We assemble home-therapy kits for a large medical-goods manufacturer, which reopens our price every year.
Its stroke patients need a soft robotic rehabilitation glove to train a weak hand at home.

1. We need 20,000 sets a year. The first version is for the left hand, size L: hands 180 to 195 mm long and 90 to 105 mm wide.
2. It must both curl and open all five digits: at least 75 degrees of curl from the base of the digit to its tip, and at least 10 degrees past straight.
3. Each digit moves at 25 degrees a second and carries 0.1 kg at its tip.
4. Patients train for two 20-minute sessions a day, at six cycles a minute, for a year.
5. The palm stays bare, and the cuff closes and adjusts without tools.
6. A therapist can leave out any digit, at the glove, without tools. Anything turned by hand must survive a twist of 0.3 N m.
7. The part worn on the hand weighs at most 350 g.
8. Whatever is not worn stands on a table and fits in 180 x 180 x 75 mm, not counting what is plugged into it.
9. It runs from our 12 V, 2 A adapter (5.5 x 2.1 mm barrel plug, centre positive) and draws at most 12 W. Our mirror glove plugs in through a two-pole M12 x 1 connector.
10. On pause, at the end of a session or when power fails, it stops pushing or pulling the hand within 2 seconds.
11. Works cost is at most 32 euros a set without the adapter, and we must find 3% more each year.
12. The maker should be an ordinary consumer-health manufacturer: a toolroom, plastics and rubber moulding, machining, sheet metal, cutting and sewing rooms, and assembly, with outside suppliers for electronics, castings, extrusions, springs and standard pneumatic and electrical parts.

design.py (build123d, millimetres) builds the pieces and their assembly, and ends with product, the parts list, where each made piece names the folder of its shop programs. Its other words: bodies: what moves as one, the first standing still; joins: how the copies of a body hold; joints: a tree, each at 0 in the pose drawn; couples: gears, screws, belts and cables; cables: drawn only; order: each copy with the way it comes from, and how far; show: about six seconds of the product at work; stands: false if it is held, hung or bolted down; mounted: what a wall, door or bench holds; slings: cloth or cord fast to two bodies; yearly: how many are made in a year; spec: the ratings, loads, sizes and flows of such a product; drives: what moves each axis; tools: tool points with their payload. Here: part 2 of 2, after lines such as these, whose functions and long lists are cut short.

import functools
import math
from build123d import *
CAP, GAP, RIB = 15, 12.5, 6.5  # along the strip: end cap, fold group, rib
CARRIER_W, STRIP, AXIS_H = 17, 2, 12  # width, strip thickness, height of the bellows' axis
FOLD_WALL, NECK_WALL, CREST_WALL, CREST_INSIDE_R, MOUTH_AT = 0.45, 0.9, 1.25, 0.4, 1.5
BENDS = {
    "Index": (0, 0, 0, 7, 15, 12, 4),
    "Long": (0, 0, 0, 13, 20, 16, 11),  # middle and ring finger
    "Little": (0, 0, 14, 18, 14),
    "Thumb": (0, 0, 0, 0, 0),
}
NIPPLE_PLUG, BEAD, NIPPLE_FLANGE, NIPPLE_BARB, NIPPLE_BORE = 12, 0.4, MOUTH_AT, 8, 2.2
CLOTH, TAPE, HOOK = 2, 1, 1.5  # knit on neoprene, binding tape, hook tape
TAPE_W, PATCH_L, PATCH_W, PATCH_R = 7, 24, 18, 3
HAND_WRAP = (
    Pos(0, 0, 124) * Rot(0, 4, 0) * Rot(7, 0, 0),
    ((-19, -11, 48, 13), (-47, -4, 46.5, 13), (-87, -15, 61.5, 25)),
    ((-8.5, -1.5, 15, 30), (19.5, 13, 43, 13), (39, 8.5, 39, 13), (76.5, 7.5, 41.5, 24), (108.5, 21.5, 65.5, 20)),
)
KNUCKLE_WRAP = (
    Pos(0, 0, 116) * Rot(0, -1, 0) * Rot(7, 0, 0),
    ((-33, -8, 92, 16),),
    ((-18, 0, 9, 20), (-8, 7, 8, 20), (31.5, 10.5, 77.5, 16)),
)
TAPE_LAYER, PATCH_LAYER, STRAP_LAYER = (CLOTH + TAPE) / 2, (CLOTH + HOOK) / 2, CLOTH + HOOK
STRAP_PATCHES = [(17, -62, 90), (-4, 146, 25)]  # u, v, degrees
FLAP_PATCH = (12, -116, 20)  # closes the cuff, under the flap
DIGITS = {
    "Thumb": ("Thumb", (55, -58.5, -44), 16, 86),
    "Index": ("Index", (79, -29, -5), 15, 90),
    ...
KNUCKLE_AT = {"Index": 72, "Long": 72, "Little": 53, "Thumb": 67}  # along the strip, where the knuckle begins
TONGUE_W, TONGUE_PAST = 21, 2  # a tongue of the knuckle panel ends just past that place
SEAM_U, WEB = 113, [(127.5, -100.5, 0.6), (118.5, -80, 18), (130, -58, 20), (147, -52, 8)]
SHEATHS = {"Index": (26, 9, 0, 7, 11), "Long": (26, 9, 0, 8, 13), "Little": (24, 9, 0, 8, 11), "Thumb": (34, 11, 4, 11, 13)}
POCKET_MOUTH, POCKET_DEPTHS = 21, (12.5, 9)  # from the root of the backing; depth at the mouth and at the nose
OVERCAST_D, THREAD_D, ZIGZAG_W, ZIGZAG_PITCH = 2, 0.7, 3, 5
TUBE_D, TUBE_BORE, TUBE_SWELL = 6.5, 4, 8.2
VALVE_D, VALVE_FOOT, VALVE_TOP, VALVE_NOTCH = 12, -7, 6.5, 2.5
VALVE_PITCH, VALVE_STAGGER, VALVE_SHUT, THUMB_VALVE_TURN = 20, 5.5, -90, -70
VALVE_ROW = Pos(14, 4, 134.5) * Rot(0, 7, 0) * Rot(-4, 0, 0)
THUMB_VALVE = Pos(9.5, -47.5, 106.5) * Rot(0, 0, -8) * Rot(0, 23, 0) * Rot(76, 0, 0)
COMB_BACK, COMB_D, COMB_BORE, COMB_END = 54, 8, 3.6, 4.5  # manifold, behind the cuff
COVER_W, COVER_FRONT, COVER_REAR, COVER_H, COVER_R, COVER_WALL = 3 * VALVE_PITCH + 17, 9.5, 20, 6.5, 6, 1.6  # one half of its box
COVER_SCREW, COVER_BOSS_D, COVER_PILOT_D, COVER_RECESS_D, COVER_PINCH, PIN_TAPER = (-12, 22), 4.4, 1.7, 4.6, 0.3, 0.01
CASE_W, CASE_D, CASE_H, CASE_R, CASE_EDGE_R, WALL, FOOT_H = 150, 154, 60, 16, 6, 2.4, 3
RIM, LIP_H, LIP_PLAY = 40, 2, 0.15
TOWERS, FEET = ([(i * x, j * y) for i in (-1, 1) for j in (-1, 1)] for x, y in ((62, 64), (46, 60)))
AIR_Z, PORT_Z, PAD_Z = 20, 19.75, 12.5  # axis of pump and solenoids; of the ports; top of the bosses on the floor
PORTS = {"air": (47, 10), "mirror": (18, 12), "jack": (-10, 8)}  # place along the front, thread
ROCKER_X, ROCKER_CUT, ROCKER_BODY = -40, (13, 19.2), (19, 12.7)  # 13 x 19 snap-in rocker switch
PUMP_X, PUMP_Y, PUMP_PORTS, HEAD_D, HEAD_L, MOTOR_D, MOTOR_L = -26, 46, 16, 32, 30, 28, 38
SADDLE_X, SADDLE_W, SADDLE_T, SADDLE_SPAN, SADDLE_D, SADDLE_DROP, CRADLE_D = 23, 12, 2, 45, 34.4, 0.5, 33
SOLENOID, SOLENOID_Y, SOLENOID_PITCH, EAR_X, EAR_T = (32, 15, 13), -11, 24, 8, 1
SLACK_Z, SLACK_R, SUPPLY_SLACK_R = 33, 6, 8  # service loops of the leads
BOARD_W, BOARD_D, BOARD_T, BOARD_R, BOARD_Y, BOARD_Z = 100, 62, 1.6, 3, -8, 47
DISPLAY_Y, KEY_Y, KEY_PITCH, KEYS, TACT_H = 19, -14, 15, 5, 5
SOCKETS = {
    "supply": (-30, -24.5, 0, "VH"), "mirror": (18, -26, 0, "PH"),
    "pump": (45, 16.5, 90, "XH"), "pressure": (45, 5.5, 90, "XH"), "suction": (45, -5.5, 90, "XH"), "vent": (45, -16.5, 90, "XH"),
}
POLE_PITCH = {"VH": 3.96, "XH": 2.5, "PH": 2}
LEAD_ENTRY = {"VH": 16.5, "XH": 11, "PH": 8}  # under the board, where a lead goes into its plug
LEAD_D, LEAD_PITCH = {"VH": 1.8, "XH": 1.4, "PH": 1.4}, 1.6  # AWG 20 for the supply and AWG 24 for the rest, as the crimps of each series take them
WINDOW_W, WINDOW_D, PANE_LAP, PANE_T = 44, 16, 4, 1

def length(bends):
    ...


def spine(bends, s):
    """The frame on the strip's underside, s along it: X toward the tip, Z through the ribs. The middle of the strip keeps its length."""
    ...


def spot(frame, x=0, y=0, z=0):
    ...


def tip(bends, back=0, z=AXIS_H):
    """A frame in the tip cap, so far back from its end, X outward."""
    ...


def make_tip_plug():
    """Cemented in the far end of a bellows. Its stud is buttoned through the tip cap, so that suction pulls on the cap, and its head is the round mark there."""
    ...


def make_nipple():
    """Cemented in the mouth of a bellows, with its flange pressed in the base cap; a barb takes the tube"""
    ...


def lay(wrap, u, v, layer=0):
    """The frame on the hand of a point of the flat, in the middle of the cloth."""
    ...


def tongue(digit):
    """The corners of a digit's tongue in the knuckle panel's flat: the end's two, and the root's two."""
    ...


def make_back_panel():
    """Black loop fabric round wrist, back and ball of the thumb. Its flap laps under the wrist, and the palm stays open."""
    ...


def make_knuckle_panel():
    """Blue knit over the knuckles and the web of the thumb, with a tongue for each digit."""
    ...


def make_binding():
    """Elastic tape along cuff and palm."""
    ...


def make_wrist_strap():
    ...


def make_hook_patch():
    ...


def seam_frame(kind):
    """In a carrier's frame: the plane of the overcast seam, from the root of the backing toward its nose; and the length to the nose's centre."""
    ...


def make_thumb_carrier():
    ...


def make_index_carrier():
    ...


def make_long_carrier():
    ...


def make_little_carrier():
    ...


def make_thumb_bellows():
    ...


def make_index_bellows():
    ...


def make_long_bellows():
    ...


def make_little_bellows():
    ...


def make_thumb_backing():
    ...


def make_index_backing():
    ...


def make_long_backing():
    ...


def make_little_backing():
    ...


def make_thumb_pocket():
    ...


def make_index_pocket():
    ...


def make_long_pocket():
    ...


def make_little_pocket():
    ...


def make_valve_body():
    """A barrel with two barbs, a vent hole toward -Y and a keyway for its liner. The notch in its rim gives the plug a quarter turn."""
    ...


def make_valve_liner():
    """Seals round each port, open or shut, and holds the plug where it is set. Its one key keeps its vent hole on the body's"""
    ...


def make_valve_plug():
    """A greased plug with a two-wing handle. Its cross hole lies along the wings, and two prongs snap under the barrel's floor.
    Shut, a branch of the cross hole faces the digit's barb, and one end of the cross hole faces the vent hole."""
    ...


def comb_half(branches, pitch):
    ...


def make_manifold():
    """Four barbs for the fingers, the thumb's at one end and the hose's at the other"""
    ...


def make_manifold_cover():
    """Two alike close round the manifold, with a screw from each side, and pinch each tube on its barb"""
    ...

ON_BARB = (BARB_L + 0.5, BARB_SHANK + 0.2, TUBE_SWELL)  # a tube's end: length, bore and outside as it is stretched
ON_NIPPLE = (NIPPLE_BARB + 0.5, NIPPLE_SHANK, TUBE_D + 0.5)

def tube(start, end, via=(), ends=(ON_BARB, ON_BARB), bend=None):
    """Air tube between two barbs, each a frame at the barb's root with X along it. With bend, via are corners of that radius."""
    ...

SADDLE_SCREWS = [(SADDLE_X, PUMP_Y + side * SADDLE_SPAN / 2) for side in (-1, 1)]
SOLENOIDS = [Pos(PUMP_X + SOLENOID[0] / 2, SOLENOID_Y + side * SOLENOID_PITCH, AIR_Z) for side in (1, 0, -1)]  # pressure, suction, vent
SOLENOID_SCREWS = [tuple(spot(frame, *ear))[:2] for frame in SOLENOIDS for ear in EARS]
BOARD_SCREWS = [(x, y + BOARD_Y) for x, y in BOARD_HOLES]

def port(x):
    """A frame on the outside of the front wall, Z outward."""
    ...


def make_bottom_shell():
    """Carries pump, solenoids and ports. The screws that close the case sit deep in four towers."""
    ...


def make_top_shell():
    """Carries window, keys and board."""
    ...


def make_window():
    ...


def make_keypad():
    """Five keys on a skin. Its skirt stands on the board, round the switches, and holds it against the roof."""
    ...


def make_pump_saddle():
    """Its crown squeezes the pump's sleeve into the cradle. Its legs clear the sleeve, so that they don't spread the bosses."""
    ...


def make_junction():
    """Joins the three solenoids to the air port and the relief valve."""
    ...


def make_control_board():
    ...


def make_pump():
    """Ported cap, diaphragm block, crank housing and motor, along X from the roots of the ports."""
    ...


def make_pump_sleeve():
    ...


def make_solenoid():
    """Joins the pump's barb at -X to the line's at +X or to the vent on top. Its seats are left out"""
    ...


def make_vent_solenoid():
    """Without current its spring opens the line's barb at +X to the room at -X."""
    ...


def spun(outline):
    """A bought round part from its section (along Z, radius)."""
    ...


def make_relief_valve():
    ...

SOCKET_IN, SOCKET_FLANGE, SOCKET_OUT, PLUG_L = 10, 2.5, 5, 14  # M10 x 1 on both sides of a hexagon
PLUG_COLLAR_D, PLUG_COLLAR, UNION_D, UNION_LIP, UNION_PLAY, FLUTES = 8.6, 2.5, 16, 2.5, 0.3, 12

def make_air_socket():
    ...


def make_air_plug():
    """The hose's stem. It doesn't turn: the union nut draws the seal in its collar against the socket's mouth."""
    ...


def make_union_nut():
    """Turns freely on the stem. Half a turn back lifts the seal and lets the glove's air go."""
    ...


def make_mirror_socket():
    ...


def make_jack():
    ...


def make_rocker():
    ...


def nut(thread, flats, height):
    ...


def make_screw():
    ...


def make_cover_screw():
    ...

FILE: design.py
def make_foot():
    return spun([(0, 0), (0, 5), (-FOOT_H, 4.2), (-FOOT_H, 0)])


# ================================================================ places
def seat(digit):
    u, v, splay = DIGITS[digit][1]
    return KNUCKLE_WRAP[0] * lay(KNUCKLE_WRAP, u, v) * Pos(0, 0, CLOTH / 2) * Rot(0, 0, splay)


def valve(digit):
    k = list(DIGITS).index(digit) - 1
    return THUMB_VALVE if k < 0 else VALVE_ROW * Pos(k * VALVE_STAGGER, (k - 1.5) * VALVE_PITCH, 0)


def nipple(digit):
    return seat(digit) * Pos(MOUTH_AT, 0, AXIS_H)


def tip_end(digit):
    return seat(digit) * tip(BENDS[DIGITS[digit][0]])


def seam(digit):
    return seat(digit) * seam_frame(DIGITS[digit][0])[0]


def patch(u, v, turn, layer):
    return HAND_WRAP[0] * lay(HAND_WRAP, u, v, layer) * Pos(0, 0, PATCH_LAYER - layer - HOOK / 2) * Rot(0, 0, turn)


BACK = Rot(0, 0, 180)
VALVE_BARB = Pos(VALVE_D / 2 + 0.4, 0, 0)
COMB = VALVE_ROW * Pos(-COMB_BACK, 0, 0)
COMB_BARB = Pos(comb_half(4, VALVE_PITCH), 0, 0)
UNIT = Pos(-195, 110, FOOT_H) * Rot(0, 0, 90)
FLIP, OUTWARD = Rot(180, 0, 0), Rot(0, -90, 0)
AIR_PORT, MIRROR_PORT, JACK_PORT = (port(x) for x, _ in PORTS.values())
ROCKER = port(ROCKER_X) * Rot(0, 0, 90)
PUMP = Pos(PUMP_X, PUMP_Y, AIR_Z)
JUNCTION = Pos(PORTS["air"][0], SOLENOID_Y, AIR_Z) * BACK
JUNCTION_BARB = Pos(comb_half(len(SOLENOIDS), SOLENOID_PITCH), 0, 0)
SOLENOID_BARB = Pos(SOLENOID[0] / 2, 0, 0)
BOARD = Pos(0, BOARD_Y, BOARD_Z)


def finger_tube(digit):
    return tube(valve(digit) * VALVE_BARB, nipple(digit) * BACK * Pos(NIPPLE_FLANGE, 0, 0), ends=(ON_BARB, ON_NIPPLE))


def feed_tube(digit):
    across_row = (COMB.inverse() * valve(digit)).position.Y
    return tube(COMB * Pos(COMB_END + 1, across_row, 0), valve(digit) * BACK * VALVE_BARB)


def make_thumb_loop():
    return tube(THUMB_VALVE * BACK * VALVE_BARB, COMB * Rot(0, 0, -90) * COMB_BARB, via=[(-30, -58, 129)])


def make_hose():
    return tube(COMB * Rot(0, 0, 90) * COMB_BARB, UNIT * AIR_PORT * Pos(0, 0, PLUG_L) * OUTWARD, via=[(-46, 112, 112), (-48, 152, 50)])


def pump_tube(k, reach, bend):
    """From the pump's pressure port (k = 0) or suction port, round to its solenoid."""
    start, end = PUMP * Pos(0, (k - 0.5) * PUMP_PORTS) * BACK, SOLENOIDS[k] * BACK * SOLENOID_BARB
    return tube(start, end, [spot(frame, reach) for frame in (start, end)], bend=bend)


def make_link_tube():
    return tube(Location(), Pos(PORTS["air"][0] - COMB_END - 1 - PUMP_X - SOLENOID[0], 0, 0) * BACK)


def make_port_tube():
    start = JUNCTION * Rot(0, 0, 90) * JUNCTION_BARB
    return tube(start, start * Pos(spot(start).Y - spot(AIR_PORT, z=-SOCKET_IN - 0.2).Y, 0, 0) * BACK)


if __name__ == "__main__":
    cover, solenoid, link, screw, foot = make_manifold_cover(), make_solenoid(), make_link_tube(), make_screw(), make_foot()
    liner, cover_screw, tip_plug = make_valve_liner(), make_cover_screw(), make_tip_plug()
    plug, body, inlet, hooks = make_valve_plug(), make_valve_body(), make_nipple(), make_hook_patch()
    assembly = Compound(children=[
        HAND_WRAP[0] * make_back_panel(),  # Back panel-1
        KNUCKLE_WRAP[0] * make_knuckle_panel(),  # Knuckle panel-1
        HAND_WRAP[0] * make_binding(),  # Binding-1
        HAND_WRAP[0] * make_wrist_strap(),  # Wrist strap-1
        *[patch(*place, STRAP_LAYER) * hooks for place in STRAP_PATCHES],  # Hook patch
        patch(*FLAP_PATCH, 0) * hooks,  # Hook patch-3
        seat("Thumb") * make_thumb_carrier(),  # Thumb carrier-1
        seat("Index") * make_index_carrier(),  # Index carrier-1
        *[seat(d) * make_long_carrier() for d in ("Middle", "Ring")],  # Long carrier
        seat("Little") * make_little_carrier(),  # Little carrier-1
        seat("Thumb") * make_thumb_bellows(),  # Thumb bellows-1
        seat("Index") * make_index_bellows(),  # Index bellows-1
        *[seat(d) * make_long_bellows() for d in ("Middle", "Ring")],  # Long bellows
        seat("Little") * make_little_bellows(),  # Little bellows-1
        seam("Thumb") * make_thumb_backing(),  # Thumb backing-1
        seam("Index") * make_index_backing(),  # Index backing-1
        *[seam(d) * make_long_backing() for d in ("Middle", "Ring")],  # Long backing
        seam("Little") * make_little_backing(),  # Little backing-1
        seam("Thumb") * make_thumb_pocket(),  # Thumb pocket-1
        seam("Index") * make_index_pocket(),  # Index pocket-1
        *[seam(d) * make_long_pocket() for d in ("Middle", "Ring")],  # Long pocket
        seam("Little") * make_little_pocket(),  # Little pocket-1
        *[nipple(d) * inlet for d in DIGITS],  # Nipple
        *[tip_end(d) * tip_plug for d in DIGITS],  # Tip plug
        *[valve(d) * body for d in DIGITS],  # Valve body
        *[valve(d) * liner for d in DIGITS],  # Valve liner
        *[valve(d) * Rot(0, 0, THUMB_VALVE_TURN * (d == "Thumb")) * plug for d in DIGITS],  # Valve plug
        finger_tube("Thumb"),  # Thumb tube-1
        finger_tube("Index"),  # Index tube-1
        finger_tube("Middle"),  # Middle tube-1
        finger_tube("Ring"),  # Ring tube-1
        finger_tube("Little"),  # Little tube-1
        feed_tube("Index"),  # Index feed tube-1
        feed_tube("Middle"),  # Middle feed tube-1
        feed_tube("Ring"),  # Ring feed tube-1
        feed_tube("Little"),  # Little feed tube-1
        make_thumb_loop(),  # Thumb loop-1
        COMB * make_manifold(),  # Manifold-1
        *[COMB * side * cover for side in (FLIP, Location())],  # Manifold cover
        *[COMB * side * Pos(*COVER_SCREW, COVER_WALL) * cover_screw for side in (FLIP, Location())],  # Cover screw
        make_hose(),  # Hose-1
        UNIT * make_bottom_shell(),  # Bottom shell-1
        UNIT * make_top_shell(),  # Top shell-1
        UNIT * Pos(0, BOARD_Y + DISPLAY_Y, CASE_H - PANE_T) * make_window(),  # Window-1
        UNIT * BOARD * Pos(0, KEY_Y, BOARD_T) * make_keypad(),  # Keypad-1
        UNIT * BOARD * make_control_board(),  # Control board-1
        UNIT * PUMP * make_pump(),  # Pump-1
        UNIT * Pos(SADDLE_X, PUMP_Y, AIR_Z) * make_pump_sleeve(),  # Pump sleeve-1
        UNIT * Pos(SADDLE_X, PUMP_Y, PAD_Z) * make_pump_saddle(),  # Pump saddle-1
        UNIT * SOLENOIDS[0] * solenoid,  # Pressure solenoid-1
        UNIT * SOLENOIDS[1] * solenoid,  # Suction solenoid-1
        UNIT * SOLENOIDS[2] * make_vent_solenoid(),  # Vent solenoid-1
        UNIT * pump_tube(0, 25, 12),  # Pressure tube-1
        UNIT * pump_tube(1, 35, 20),  # Suction tube-1
        *[UNIT * frame * SOLENOID_BARB * link for frame in SOLENOIDS],  # Link tube
        UNIT * JUNCTION * make_junction(),  # Junction-1
        UNIT * JUNCTION * Rot(0, 0, -90) * JUNCTION_BARB * Rot(0, 90, 0) * make_relief_valve(),  # Relief valve-1
        UNIT * make_port_tube(),  # Port tube-1
        UNIT * AIR_PORT * make_air_socket(),  # Air socket-1
        UNIT * AIR_PORT * make_air_plug(),  # Air plug-1
        UNIT * AIR_PORT * make_union_nut(),  # Union nut-1
        UNIT * MIRROR_PORT * make_mirror_socket(),  # Mirror socket-1
        UNIT * JACK_PORT * make_jack(),  # Power jack-1
        UNIT * ROCKER * make_rocker(),  # Rocker switch-1
        UNIT * AIR_PORT * FLIP * Pos(0, 0, WALL) * nut(10, 16, 5),  # Air socket nut-1
        UNIT * MIRROR_PORT * FLIP * Pos(0, 0, WALL) * nut(12, 18, 6),  # Mirror socket nut-1
        UNIT * JACK_PORT * FLIP * Pos(0, 0, WALL) * nut(8, 13, 4),  # Jack nut-1
        *[UNIT * Pos(x, y, PAD_Z + EAR_T) * screw for x, y in SOLENOID_SCREWS],  # Solenoid screw
        *[UNIT * Pos(x, y, PAD_Z + SADDLE_T) * screw for x, y in SADDLE_SCREWS],  # Saddle screw
        *[UNIT * Pos(x, y, BOARD_Z) * FLIP * screw for x, y in BOARD_SCREWS],  # Board screw
        *[UNIT * Pos(x, y, RIM - WALL) * FLIP * screw for x, y in TOWERS],  # Case screw
        *[UNIT * Pos(x, y) * foot for x, y in FEET],  # Foot
    ])

BLUE, NAVY, WHITE = "#0f55dc fabric", "#1b2878 plastic", "#f2f1ec plastic"
AIR_PLUG = "air plug with swivel union nut M10 x 1, NBR seal and barb for 4 mm tube"


def made(name, material, finish, **more):
    return {name: {"folder": name.lower().replace(" ", "_"), "material": material, "finish": finish, **more}}


def bought(name, what, material, finish, **more):
    return {name: {"bought": what, "material": material, "finish": finish, **more}}


def thread(male, diameter, start, end):
    return {"male": male, "d": diameter, "pitch": 1, "from": [0, 0, start], "to": [0, 0, end]}


pieces = {
    **made("Back panel", "fabric", "black fabric"),
    **made("Knuckle panel", "fabric", BLUE),
    **made("Wrist strap", "fabric", BLUE),
    **made("Hook patch", "fabric", "black fabric"),
    **made("Nipple", "ABS", "black plastic"),
    **made("Tip plug", "ABS", NAVY),
    **made("Valve body", "acetal (POM)", "black plastic"),  # its rim stops a hand's turn of the plug
    **made("Valve liner", "silicone", "black rubber"),
    **made("Valve plug", "acetal (POM)", "white plastic"),
    **made("Manifold", "PP", "black plastic"),
    **made("Manifold cover", "ABS", "black plastic"),
    **made("Bottom shell", "ABS", WHITE),
    **made("Top shell", "ABS", WHITE),
    **made("Window", "PC", "clear"),
    **made("Keypad", "silicone", "#1b2878 rubber"),
    **made("Pump saddle", "ABS", WHITE),
    **made("Junction", "PP", "white plastic"),
    **made("Control board", "FR4", "green"),
    **bought("Binding", "elastic binding tape 7 x 1, cut to length", "fabric", "#262628 fabric"),
    **bought("Pump", "diaphragm air pump with 385 motor 12 V 6 W, 5 L/min, +150 / -80 kPa", "ABS", "#b9bcc0 plastic", grams=105),
    **bought("Pump sleeve", "silicone sleeve 27 x 33, 40 Shore A, cut to length", "silicone", "white rubber"),
    **bought("Pressure solenoid", "3/2 solenoid air valve 12 V 2 W, normally closed", "steel DC01", "zinc steel", grams=24),
    **bought("Suction solenoid", "3/2 solenoid air valve 12 V 2 W, normally open", "steel DC01", "zinc steel", grams=24),
    **bought("Vent solenoid", "2/2 solenoid air valve 12 V 1 W, normally open, +150 / -90 kPa", "steel DC01", "zinc steel", grams=22),
    **bought("Relief valve", "push-on air relief valve 110 kPa", "silicone", "#d0402c rubber", grams=3),
    **bought("Air socket", "bulkhead air socket M10 x 1 with two flats and barb for 4 mm tube", "brass C360", "nickel", grams=15, threads=[thread(True, 10, 0, -SOCKET_IN), thread(True, 10, SOCKET_FLANGE, SOCKET_FLANGE + SOCKET_OUT)]),
    **bought("Air plug", AIR_PLUG, "brass C360", "nickel", grams=3),
    **bought("Union nut", AIR_PLUG, "brass C360", "nickel", grams=9, threads=[thread(False, 10, SOCKET_FLANGE + 1, SOCKET_FLANGE + SOCKET_OUT + PLUG_COLLAR - 1)]),
    **bought("Mirror socket", "GX12 panel socket, 2 poles", "zinc", "nickel", grams=7, threads=[thread(True, 12, 0, -10)]),
    "Cover screw": {"bought": "TAPPING 2.2x6.5", "finish": "blackened steel"},
    "Power jack": {"bought": "JACK 5.5x2.1"},
    "Rocker switch": {"bought": "SWITCH rocker"},
    "Air socket nut": {"bought": "ISO4035 M10x1"},
    "Mirror socket nut": {"bought": "ISO4035 M12x1"},
    "Jack nut": {"bought": "ISO4035 M8x1"},
    "Foot": {"bought": "FOOT 10x3"},
    **{f"{where} screw": {"bought": "TAPPING 2.9x9.5"} for where in ("Solenoid", "Saddle", "Board", "Case")},
}
for kind, bends in BENDS.items():
    # A finger's actuator is put together straight, and is then bent over the hand last to be bonded. Off the hand it springs back
    bent = {"set": True} if any(bends) else {}
    pieces |= made(f"{kind} carrier", "TPU", NAVY, **bent)  # 80 Shore A
    pieces |= made(f"{kind} bellows", "PVC", "black plastic", flexible=True, **bent)  # plasticised, an elastomer of 90 Shore A: E = 25 MPa, it breaks at 15 MPa and 250%
    pieces |= made(f"{kind} backing", "fabric", BLUE) | made(f"{kind} pocket", "fabric", BLUE)
FEEDS = {digit: "Thumb loop" if digit == "Thumb" else f"{digit} feed tube" for digit in DIGITS}
for name in [*(f"{d} tube" for d in DIGITS), *FEEDS.values(), "Hose", "Pressure tube", "Suction tube", "Link tube", "Port tube"]:
    pieces |= bought(name, "silicone air tube 4 x 6.5, 70 Shore A, cut to length", "silicone", "black rubber", tube=TUBE_D)


def xyz(point):
    return [round(c, 2) for c in point]


def way(frame, x=0, y=0, z=0):
    return [round(c, 4) for c in spot(frame, x, y, z) - spot(frame)]


def copy_of(digit, piece):
    return f"{DIGITS[digit][0]} {piece}-{1 + (digit == 'Ring')}"


def copies(name, count):
    return [f"{name}-{n + 1}" for n in range(count)]


def thread_along(body, frames, diameter):
    return {"d": diameter, "finish": "#0a3fb0 fabric", "through": [[body, xyz(spot(frame)), way(frame, 1)] for frame in frames]}


def overcast(digit):
    """The roll of thread along the edge of a backing, which also holds its pocket."""
    kind = DIGITS[digit][0]
    (width, shoulder, *_), (frame, reach), side = SHEATHS[kind], seam_frame(kind), []
    half = width / 2 + 0.8
    for run in (1, 8, 16, 25):
        x, _, depth = spot(frame.inverse() * spine(BENDS[kind], KNUCKLE_AT[kind] + TONGUE_PAST + run))
        side += [(x, half - shoulder + math.sqrt(shoulder**2 - max(shoulder - depth, 0) ** 2), 0)]
    nose = [(reach + half * math.sin(math.radians(a)), half * math.cos(math.radians(a)), -a) for a in range(0, 181, 30)]
    points = side + nose + [(x, -y, -180) for x, y, _ in side[::-1]]
    return thread_along(f"{digit.lower()} carrier", [seam(digit) * Pos(x, y) * Rot(0, 0, a) for x, y, a in points], OVERCAST_D)


def web_overcast():
    """The same roll along the web, from the index's pocket to the thumb's."""
    corners = [(*tongue("Index")[0], 0), *WEB[::-1]]
    with BuildLine() as edge:
        FilletPolyline(*(c[:2] for c in corners), radius=[c[2] for c in corners[1:-1]])
    frames = []
    for t in range(13):
        point, heading = edge.wire() @ (t / 12), edge.wire() % (t / 12)
        frames += [KNUCKLE_WRAP[0] * lay(KNUCKLE_WRAP, point.X, point.Y) * Rot(0, 0, math.degrees(math.atan2(heading.Y, heading.X))) * Pos(0, OVERCAST_D / 2 - 0.2, 0)]
    return thread_along("hand", frames, OVERCAST_D)


def zigzag():
    """The stitches that show on the black panel, along its seam with the blue one, between index and thumb."""
    frames = []
    for k in range(19):
        v = -41 - k * ZIGZAG_PITCH / 2
        u = SEAM_U - 1 - ZIGZAG_W * (k % 2) - max(-58 - v, 0) ** 2 / 85
        frames += [HAND_WRAP[0] * lay(HAND_WRAP, u, v) * Pos(0, 0, CLOTH / 2 + 0.3) * Rot(0, 0, -90)]
    return thread_along("hand", frames, THREAD_D)


def box_stitch(u, v, turn):
    """The seam round a hook patch, on the face of the strap."""
    frames = []
    for quarter, (along, out) in enumerate([(PATCH_L, PATCH_W), (PATCH_W, PATCH_L)] * 2):
        for run in (PATCH_R - along / 2, 0, along / 2 - PATCH_R):
            flat = Pos(u, v) * Rot(0, 0, turn + 90 * quarter) * Pos(run, 0.5 - out / 2)
            frames += [HAND_WRAP[0] * lay(HAND_WRAP, spot(flat).X, spot(flat).Y, STRAP_LAYER) * Pos(0, 0, CLOTH / 2 + 0.3) * Rot(0, 0, turn + 90 * quarter)]
    return thread_along("hand", frames + frames[:1], THREAD_D)


def lead(socket, colour, *points):
    """A wire in the circuit of a socket, through frames whose X runs along it."""
    return {"d": LEAD_D[SOCKETS[socket][-1]], "finish": f"{colour} plastic", "through": [["hand", xyz(spot(UNIT * frame)), way(UNIT * frame, 1)] for frame in points]}


def pole(socket, n, drop=0):
    """A pole of a socket under the board, heading up."""
    x, y, turn, series = SOCKETS[socket]
    return BOARD * Pos(x, y, -drop) * Rot(0, 0, turn) * Pos(POLE_PITCH[series] * (n - 0.5), 0) * OUTWARD


def rear(frame, x, depth):
    """A terminal behind a panel fitting, heading into the case."""
    return frame * Pos(x, 0, -depth) * Rot(0, 90, 0)


def to_board(socket, n, *points):
    return lead(socket, ("red", "black")[n], *points, pole(socket, n, LEAD_ENTRY[SOCKETS[socket][-1]]), pole(socket, n))


def slack(x, y, n, start, sweep):
    """Half a loop about (x, y) between the drives and the board; the two leads of a pair lie one above the other."""
    return [Pos(x, y, SLACK_Z - LEAD_PITCH * n) * Rot(0, 0, start + sweep * k / 2) * Pos(0, -math.copysign(SLACK_R, sweep)) for k in range(3)]


def supply_slack(n):
    """The supply's pair loops side by side, low enough to turn up into its tall plug."""
    radius = SUPPLY_SLACK_R + POLE_PITCH["VH"] * n
    centre = spot(pole("supply", n, LEAD_ENTRY["VH"] + SLACK_R)) + Vector(-radius, SLACK_R)
    return [Pos(centre) * Rot(0, 0, heading) * Pos(0, radius) for heading in (90, 45, 0, -45, -90)]


# The leads are long enough to lift the lid by 50 mm and pull the plugs
BEHIND_PORTS = 24 - CASE_D / 2
wires = [
    lead("supply", "red", rear(JACK_PORT, -1.5, 13), Pos(-25, BEHIND_PORTS, 17) * BACK, rear(ROCKER, -3.5, 17) * BACK),
    to_board("supply", 0, rear(ROCKER, 3.5, 17), *supply_slack(0)),
    to_board("supply", 1, rear(JACK_PORT, 1.5, 13), Pos(-25, BEHIND_PORTS, 28) * BACK, Pos(ROCKER_X, BEHIND_PORTS + 2, 29) * BACK, *supply_slack(1)),
]
for n, side in enumerate((1, -1)):
    wires += [
        to_board("mirror", n, rear(MIRROR_PORT, -1.5 * side, 14), *slack(42, -44, n, 0, 180)),
        to_board("pump", n, PUMP * Pos(HEAD_L + MOTOR_L + 4, -side * PUMP_PORTS / 2), Pos(64, 26, 29 - LEAD_PITCH * n) * Rot(0, 0, -90), *slack(58, -4, n, -90, -180)),
        *(to_board(socket, n, frame * Pos(11, -1.5 * side, SOLENOID[2] / 2) * OUTWARD, *slack(-11, spot(frame).Y + SLACK_R, n, 180, -180),
                   Pos(32, spot(pole(socket, n)).Y, SLACK_Z - LEAD_PITCH * n))
          for socket, frame in zip(("pressure", "suction", "vent"), SOLENOIDS)),
    ]

PUSHED_ON = {
    "Hose-1": ("Manifold-1", "Air plug-1"), "Port tube-1": ("Junction-1", "Air socket-1"), "Relief valve-1": ("Junction-1",), "Pump sleeve-1": ("Pump-1",),
    "Pressure tube-1": ("Pump-1", "Pressure solenoid-1"), "Link tube-1": ("Pressure solenoid-1", "Junction-1"),
    "Suction tube-1": ("Pump-1", "Suction solenoid-1"), "Link tube-2": ("Suction solenoid-1", "Junction-1"), "Link tube-3": ("Vent solenoid-1", "Junction-1"),
}
PRESSURE_PORT, SUCTION_PORT = (xyz(spot(UNIT * PUMP, -2, side * PUMP_PORTS / 2)) for side in (-1, 1))
bodies, joints, couples, slings, drives, tools, flows = {"hand": ["Back panel-1"]}, [], [], [], [], [], []
joins = [
    *([piece, "Back panel-1", "sew"] for piece in ("Knuckle panel-1", "Binding-1", "Hook patch-3")),
    *([piece, "Wrist strap-1", "sew"] for piece in copies("Hook patch", 2)),
    *([piece, "Back panel-1", "sew"] for piece in copies("Hook patch", 2)),
    ["Window-1", "Top shell-1", "glue"], ["Rocker switch-1", "Bottom shell-1", "snap"],
    *([piece, "Bottom shell-1", "glue"] for piece in copies("Foot", len(FEET))),
    *([piece, barbed, "press"] for piece, ends in PUSHED_ON.items() for barbed in ends),
]
for n, (digit, (kind, _, extension, flexion)) in enumerate(DIGITS.items(), 1):
    name, bends = digit.lower(), BENDS[kind]
    bellow, ribs, back, pad = (copy_of(digit, p) for p in ("bellows", "carrier", "backing", "pocket"))
    knuckle = seat(digit) * spine(bends, KNUCKLE_AT[kind] + GAP / 2)
    # A digit has no pin: it curls along its whole strip, guided by the wearer's joints, and its range is that from base cap to tip cap
    hinge = {"type": "hinge", "on": "hand", "at": xyz(spot(knuckle, z=STRIP / 2)), "axis": way(knuckle, y=1), "range": [-extension - sum(bends), flexion - sum(bends)]}
    turn = THUMB_VALVE_TURN * (digit == "Thumb")
    inlet, stopper, seal, barrel, feed = *(f"{piece}-{n}" for piece in ("Nipple", "Tip plug", "Valve liner", "Valve body")), f"{FEEDS[digit]}-1"
    # Bellows and carrier both bend. The couple is their form lock: every neck lies in a rib, and the tip plug is buttoned through the tip cap
    bodies |= {name: [bellow, stopper], f"{name} carrier": [ribs, back, pad], f"{name} valve": [f"Valve plug-{n}"]}
    joints += [{"name": body, "moves": body, "flexes": piece, **hinge} for body, piece in ((name, bellow), (f"{name} carrier", ribs))]
    joints += [{"name": f"{name} valve", "type": "hinge", "on": "hand", "moves": f"{name} valve", "at": xyz(spot(valve(digit))), "axis": way(valve(digit), z=1),
                "range": [VALVE_SHUT - turn, -turn], "holds_by": [seal, f"Valve plug-{n}"]}]
    couples += [{"follows": f"{name} carrier", "drive": name, "ratio": 1, "between": [ribs, bellow]}]
    slings += [[back, "hand", f"{name} carrier"]]  # sewn to its tongue and bonded to the strip, it folds at the knuckle
    # 80 kPa of suction opens with 0.14 N m, and the folds' spring adds to it until the digit is straight
    # One pump feeds all five, and a digit is left out by its hand valve; the controller sets the pump's speed and time, not the angle
    drives += [{"joint": name, "by": [ribs, bellow], "rated": 0.18, "peak": 0.2, "speed": 25}]
    tools += [{"on": pad, "at": xyz(spot(seam(digit), seam_frame(kind)[1], 0, -POCKET_DEPTHS[1])), "payload_kg": 0.1}]
    joins += [
        [back, "Knuckle panel-1", "sew"], [pad, back, "sew"],
        *([ribs, cloth, "glue"] for cloth in ("Back panel-1", "Knuckle panel-1", back)),  # polyurethane, under the whole strip; it peels at about 25 N, and opening pulls with 3
        [stopper, bellow, "glue"], [inlet, bellow, "glue"], [inlet, ribs, "press"],  # solvent cement, which welds ABS to PVC
        [seal, barrel, "press"], [f"Valve plug-{n}", barrel, "snap"],
        [f"{digit} tube-1", inlet, "press"], [f"{digit} tube-1", barrel, "press"], [feed, barrel, "press"], [feed, "Manifold-1", "press"],
    ]
    fingertip = xyz(spot(seat(digit) * spine(bends, length(bends) - 6), z=AXIS_H))
    valved = {"of": "air", "open": {f"{name} valve": -turn}, "shut": {f"{name} valve": VALVE_SHUT - turn}, "bore": 2}
    flows += [{**valved, "bar": 1.1, "in": PRESSURE_PORT, "out": fingertip}, {**valved, "bar": 0.8, "in": fingertip, "out": SUCTION_PORT}]


def put(names, direction, travel):
    return {"put": [names] if isinstance(names, str) else names, "from": direction, "travel": travel}


def threaded(*names):
    return {"put": list(names), "in_place": "threaded"}


def group(name, first, *steps):
    return {"group": name, "steps": [{"put": [first]}, *steps]}


UP, DOWN, AHEAD, OUT, IN = [0, 0, 1], [0, 0, -1], [1, 0, 0], way(UNIT * AIR_PORT, z=1), way(UNIT * AIR_PORT, z=-1)
order = [
    {"put": ["Back panel-1"]},
    put("Hook patch-3", AHEAD, 120),
    {"put": ["Binding-1"], "in_place": "wound"},
    put("Knuckle panel-1", AHEAD, 40),
    group("strap", "Wrist strap-1", put(copies("Hook patch", 2), AHEAD, 40)),
    {"put": ["@strap"], "in_place": "wound"},
]
for n, digit in enumerate(DIGITS, 1):
    order += [
        put(copy_of(digit, "backing"), way(seat(digit), 1), 20),
        put(copy_of(digit, "pocket"), way(seam(digit), z=-1), 15),
        # With the tip cap folded back, the soaped bellows is drawn through by its far end against a pull on its mouth. That stretches the folds nearly flat,
        # and the soft ribs give over what is left of them; both are elastomers and spring back. The cap is then turned down, with its plug into the cemented end.
        # A fork behind the end fold backs each neck while plug or nipple goes in
        group(
            f"{digit} actuator", copy_of(digit, "carrier"),
            {"put": [f"Tip plug-{n}"], "path": [way(tip_end(digit), -CAP - 1), way(tip_end(digit), z=20)]},
            threaded(copy_of(digit, "bellows")), put(f"Nipple-{n}", way(seat(digit), -1), 15),
        ),
        put(f"@{digit} actuator", way(seat(digit), z=1), 25),
        threaded(f"{digit} tube-1"),
        group(f"{digit} valve", f"Valve body-{n}", put(f"Valve liner-{n}", way(valve(digit), z=1), 12), put(f"Valve plug-{n}", way(valve(digit), z=1), 16)),
        put(f"@{digit} valve", way(valve(digit), -1), 12),
    ]

order += [
    put([f"{FEEDS[d]}-1" for d in DIGITS if d != "Thumb"], way(COMB, -1), 12),
    put("Manifold-1", way(COMB, -1), 12),
    threaded("Thumb loop-1", "Hose-1"),
    put("Manifold cover-1", way(COMB, z=-1), 12),
    put("Manifold cover-2", way(COMB, z=1), 12),
    put("Cover screw-1", way(COMB, z=-1), 14),
    put("Cover screw-2", way(COMB, z=1), 14),
    group("lid", "Top shell-1", put("Window-1", UP, 5), put("Keypad-1", DOWN, 25), put("Control board-1", DOWN, 15), put(copies("Board screw", len(BOARD_SCREWS)), DOWN, 15)),
    group("pump", "Pump-1", put("Pump sleeve-1", way(UNIT, 1), 40)),
    group("junction", "Junction-1", put("Relief valve-1", way(UNIT, y=1), 10), put("Port tube-1", way(UNIT, y=-1), 10)),
    group(
        "unit", "Bottom shell-1",
        put(["Mirror socket-1", "Power jack-1", "Rocker switch-1"], OUT, 22), put(["Mirror socket nut-1", "Jack nut-1"], IN, 15),
        put(["Pressure solenoid-1", "Suction solenoid-1", "Vent solenoid-1"], UP, 35), put(copies("Solenoid screw", len(SOLENOID_SCREWS)), UP, 40),
        put("@pump", UP, 40), put("Pump saddle-1", UP, 32), put(copies("Saddle screw", 2), UP, 40),
        put(copies("Link tube", len(SOLENOIDS)), way(UNIT, 1), 10), {"put": ["@junction"], "path": [[10 * c for c in way(UNIT, 1)], [0, 0, 30]]},
        put("Air socket nut-1", way(UNIT * AIR_PORT, y=1), 35), put("Air socket-1", OUT, 22), threaded("Pressure tube-1", "Suction tube-1"),
        put("@lid", UP, 10), put(copies("Case screw", len(TOWERS)), DOWN, 50), put(copies("Foot", len(FEET)), DOWN, 5),
    ),
    put(["Air plug-1", "Union nut-1"], IN, 12),
    put("@unit", IN, 12),
]

product = {
    "name": "Soft robotic rehabilitation glove",
    "yearly": 20000,
    "pieces": pieces,
    "bodies": bodies,
    "joins": joins,
    "joints": joints,
    "couples": couples,
    "slings": slings,
    "drives": drives,
    "tools": tools,
    # 12 V, 2 A from a mains adapter: jack, rocker switch (it cuts all drives), socket J1 (VH), 1.5 A fuse, series diode
    # 5 V, 60 mA from the 78M05: controller, display, five keys, and the mirror glove's contact on J6 (PH)
    # Pump 0.5 A: Q1 and J2. Pressure solenoid 0.17 A: Q2 and J3. Suction solenoid 0.17 A: Q3 and J4. Vent solenoid 0.08 A: Q4 and J5 (all XH, 12 V on pin 1)
    # Pressure and suction solenoids on: the hand closes. Both off: the pump opens it. The vent solenoid is held shut only while a session runs:
    # the pause key, the timer, a reset, the rocker or a power cut opens the line to the room, from pressure or suction, in under a second
    "cables": [*map(overcast, DIGITS), web_overcast(), zigzag(), *(box_stitch(*place) for place in STRAP_PATCHES), *wires],
    "order": order,
    "show": [
        {"move": {"thumb valve": -THUMB_VALVE_TURN}, "seconds": 0.7},
        {"move": {"thumb": -10, "index": -20, "middle": -24, "ring": -24, "little": -22}, "seconds": 1.3},
        {"move": {"thumb": 34, "index": 36, "middle": 30, "ring": 28, "little": 38}, "seconds": 2.5},
        {"move": {d.lower(): 0 for d in DIGITS}, "seconds": 1.5},
    ],
    "stands": False,
    "mounted": ["Back panel-1", *copies("Foot", len(FEET))],  # nothing is bolted down: the glove is worn, and the unit stands on its feet
    "spec": {
        "grams": 690, "volts": 12, "watts": 12, "flows": flows,
        "loads": [{"in": "Index bellows-1", "bar": 1.2}, {"joint": "index valve", "newton_metres": 0.3}],  # the relief valve at the pump's full flow; finger and thumb on a handle
    },
}
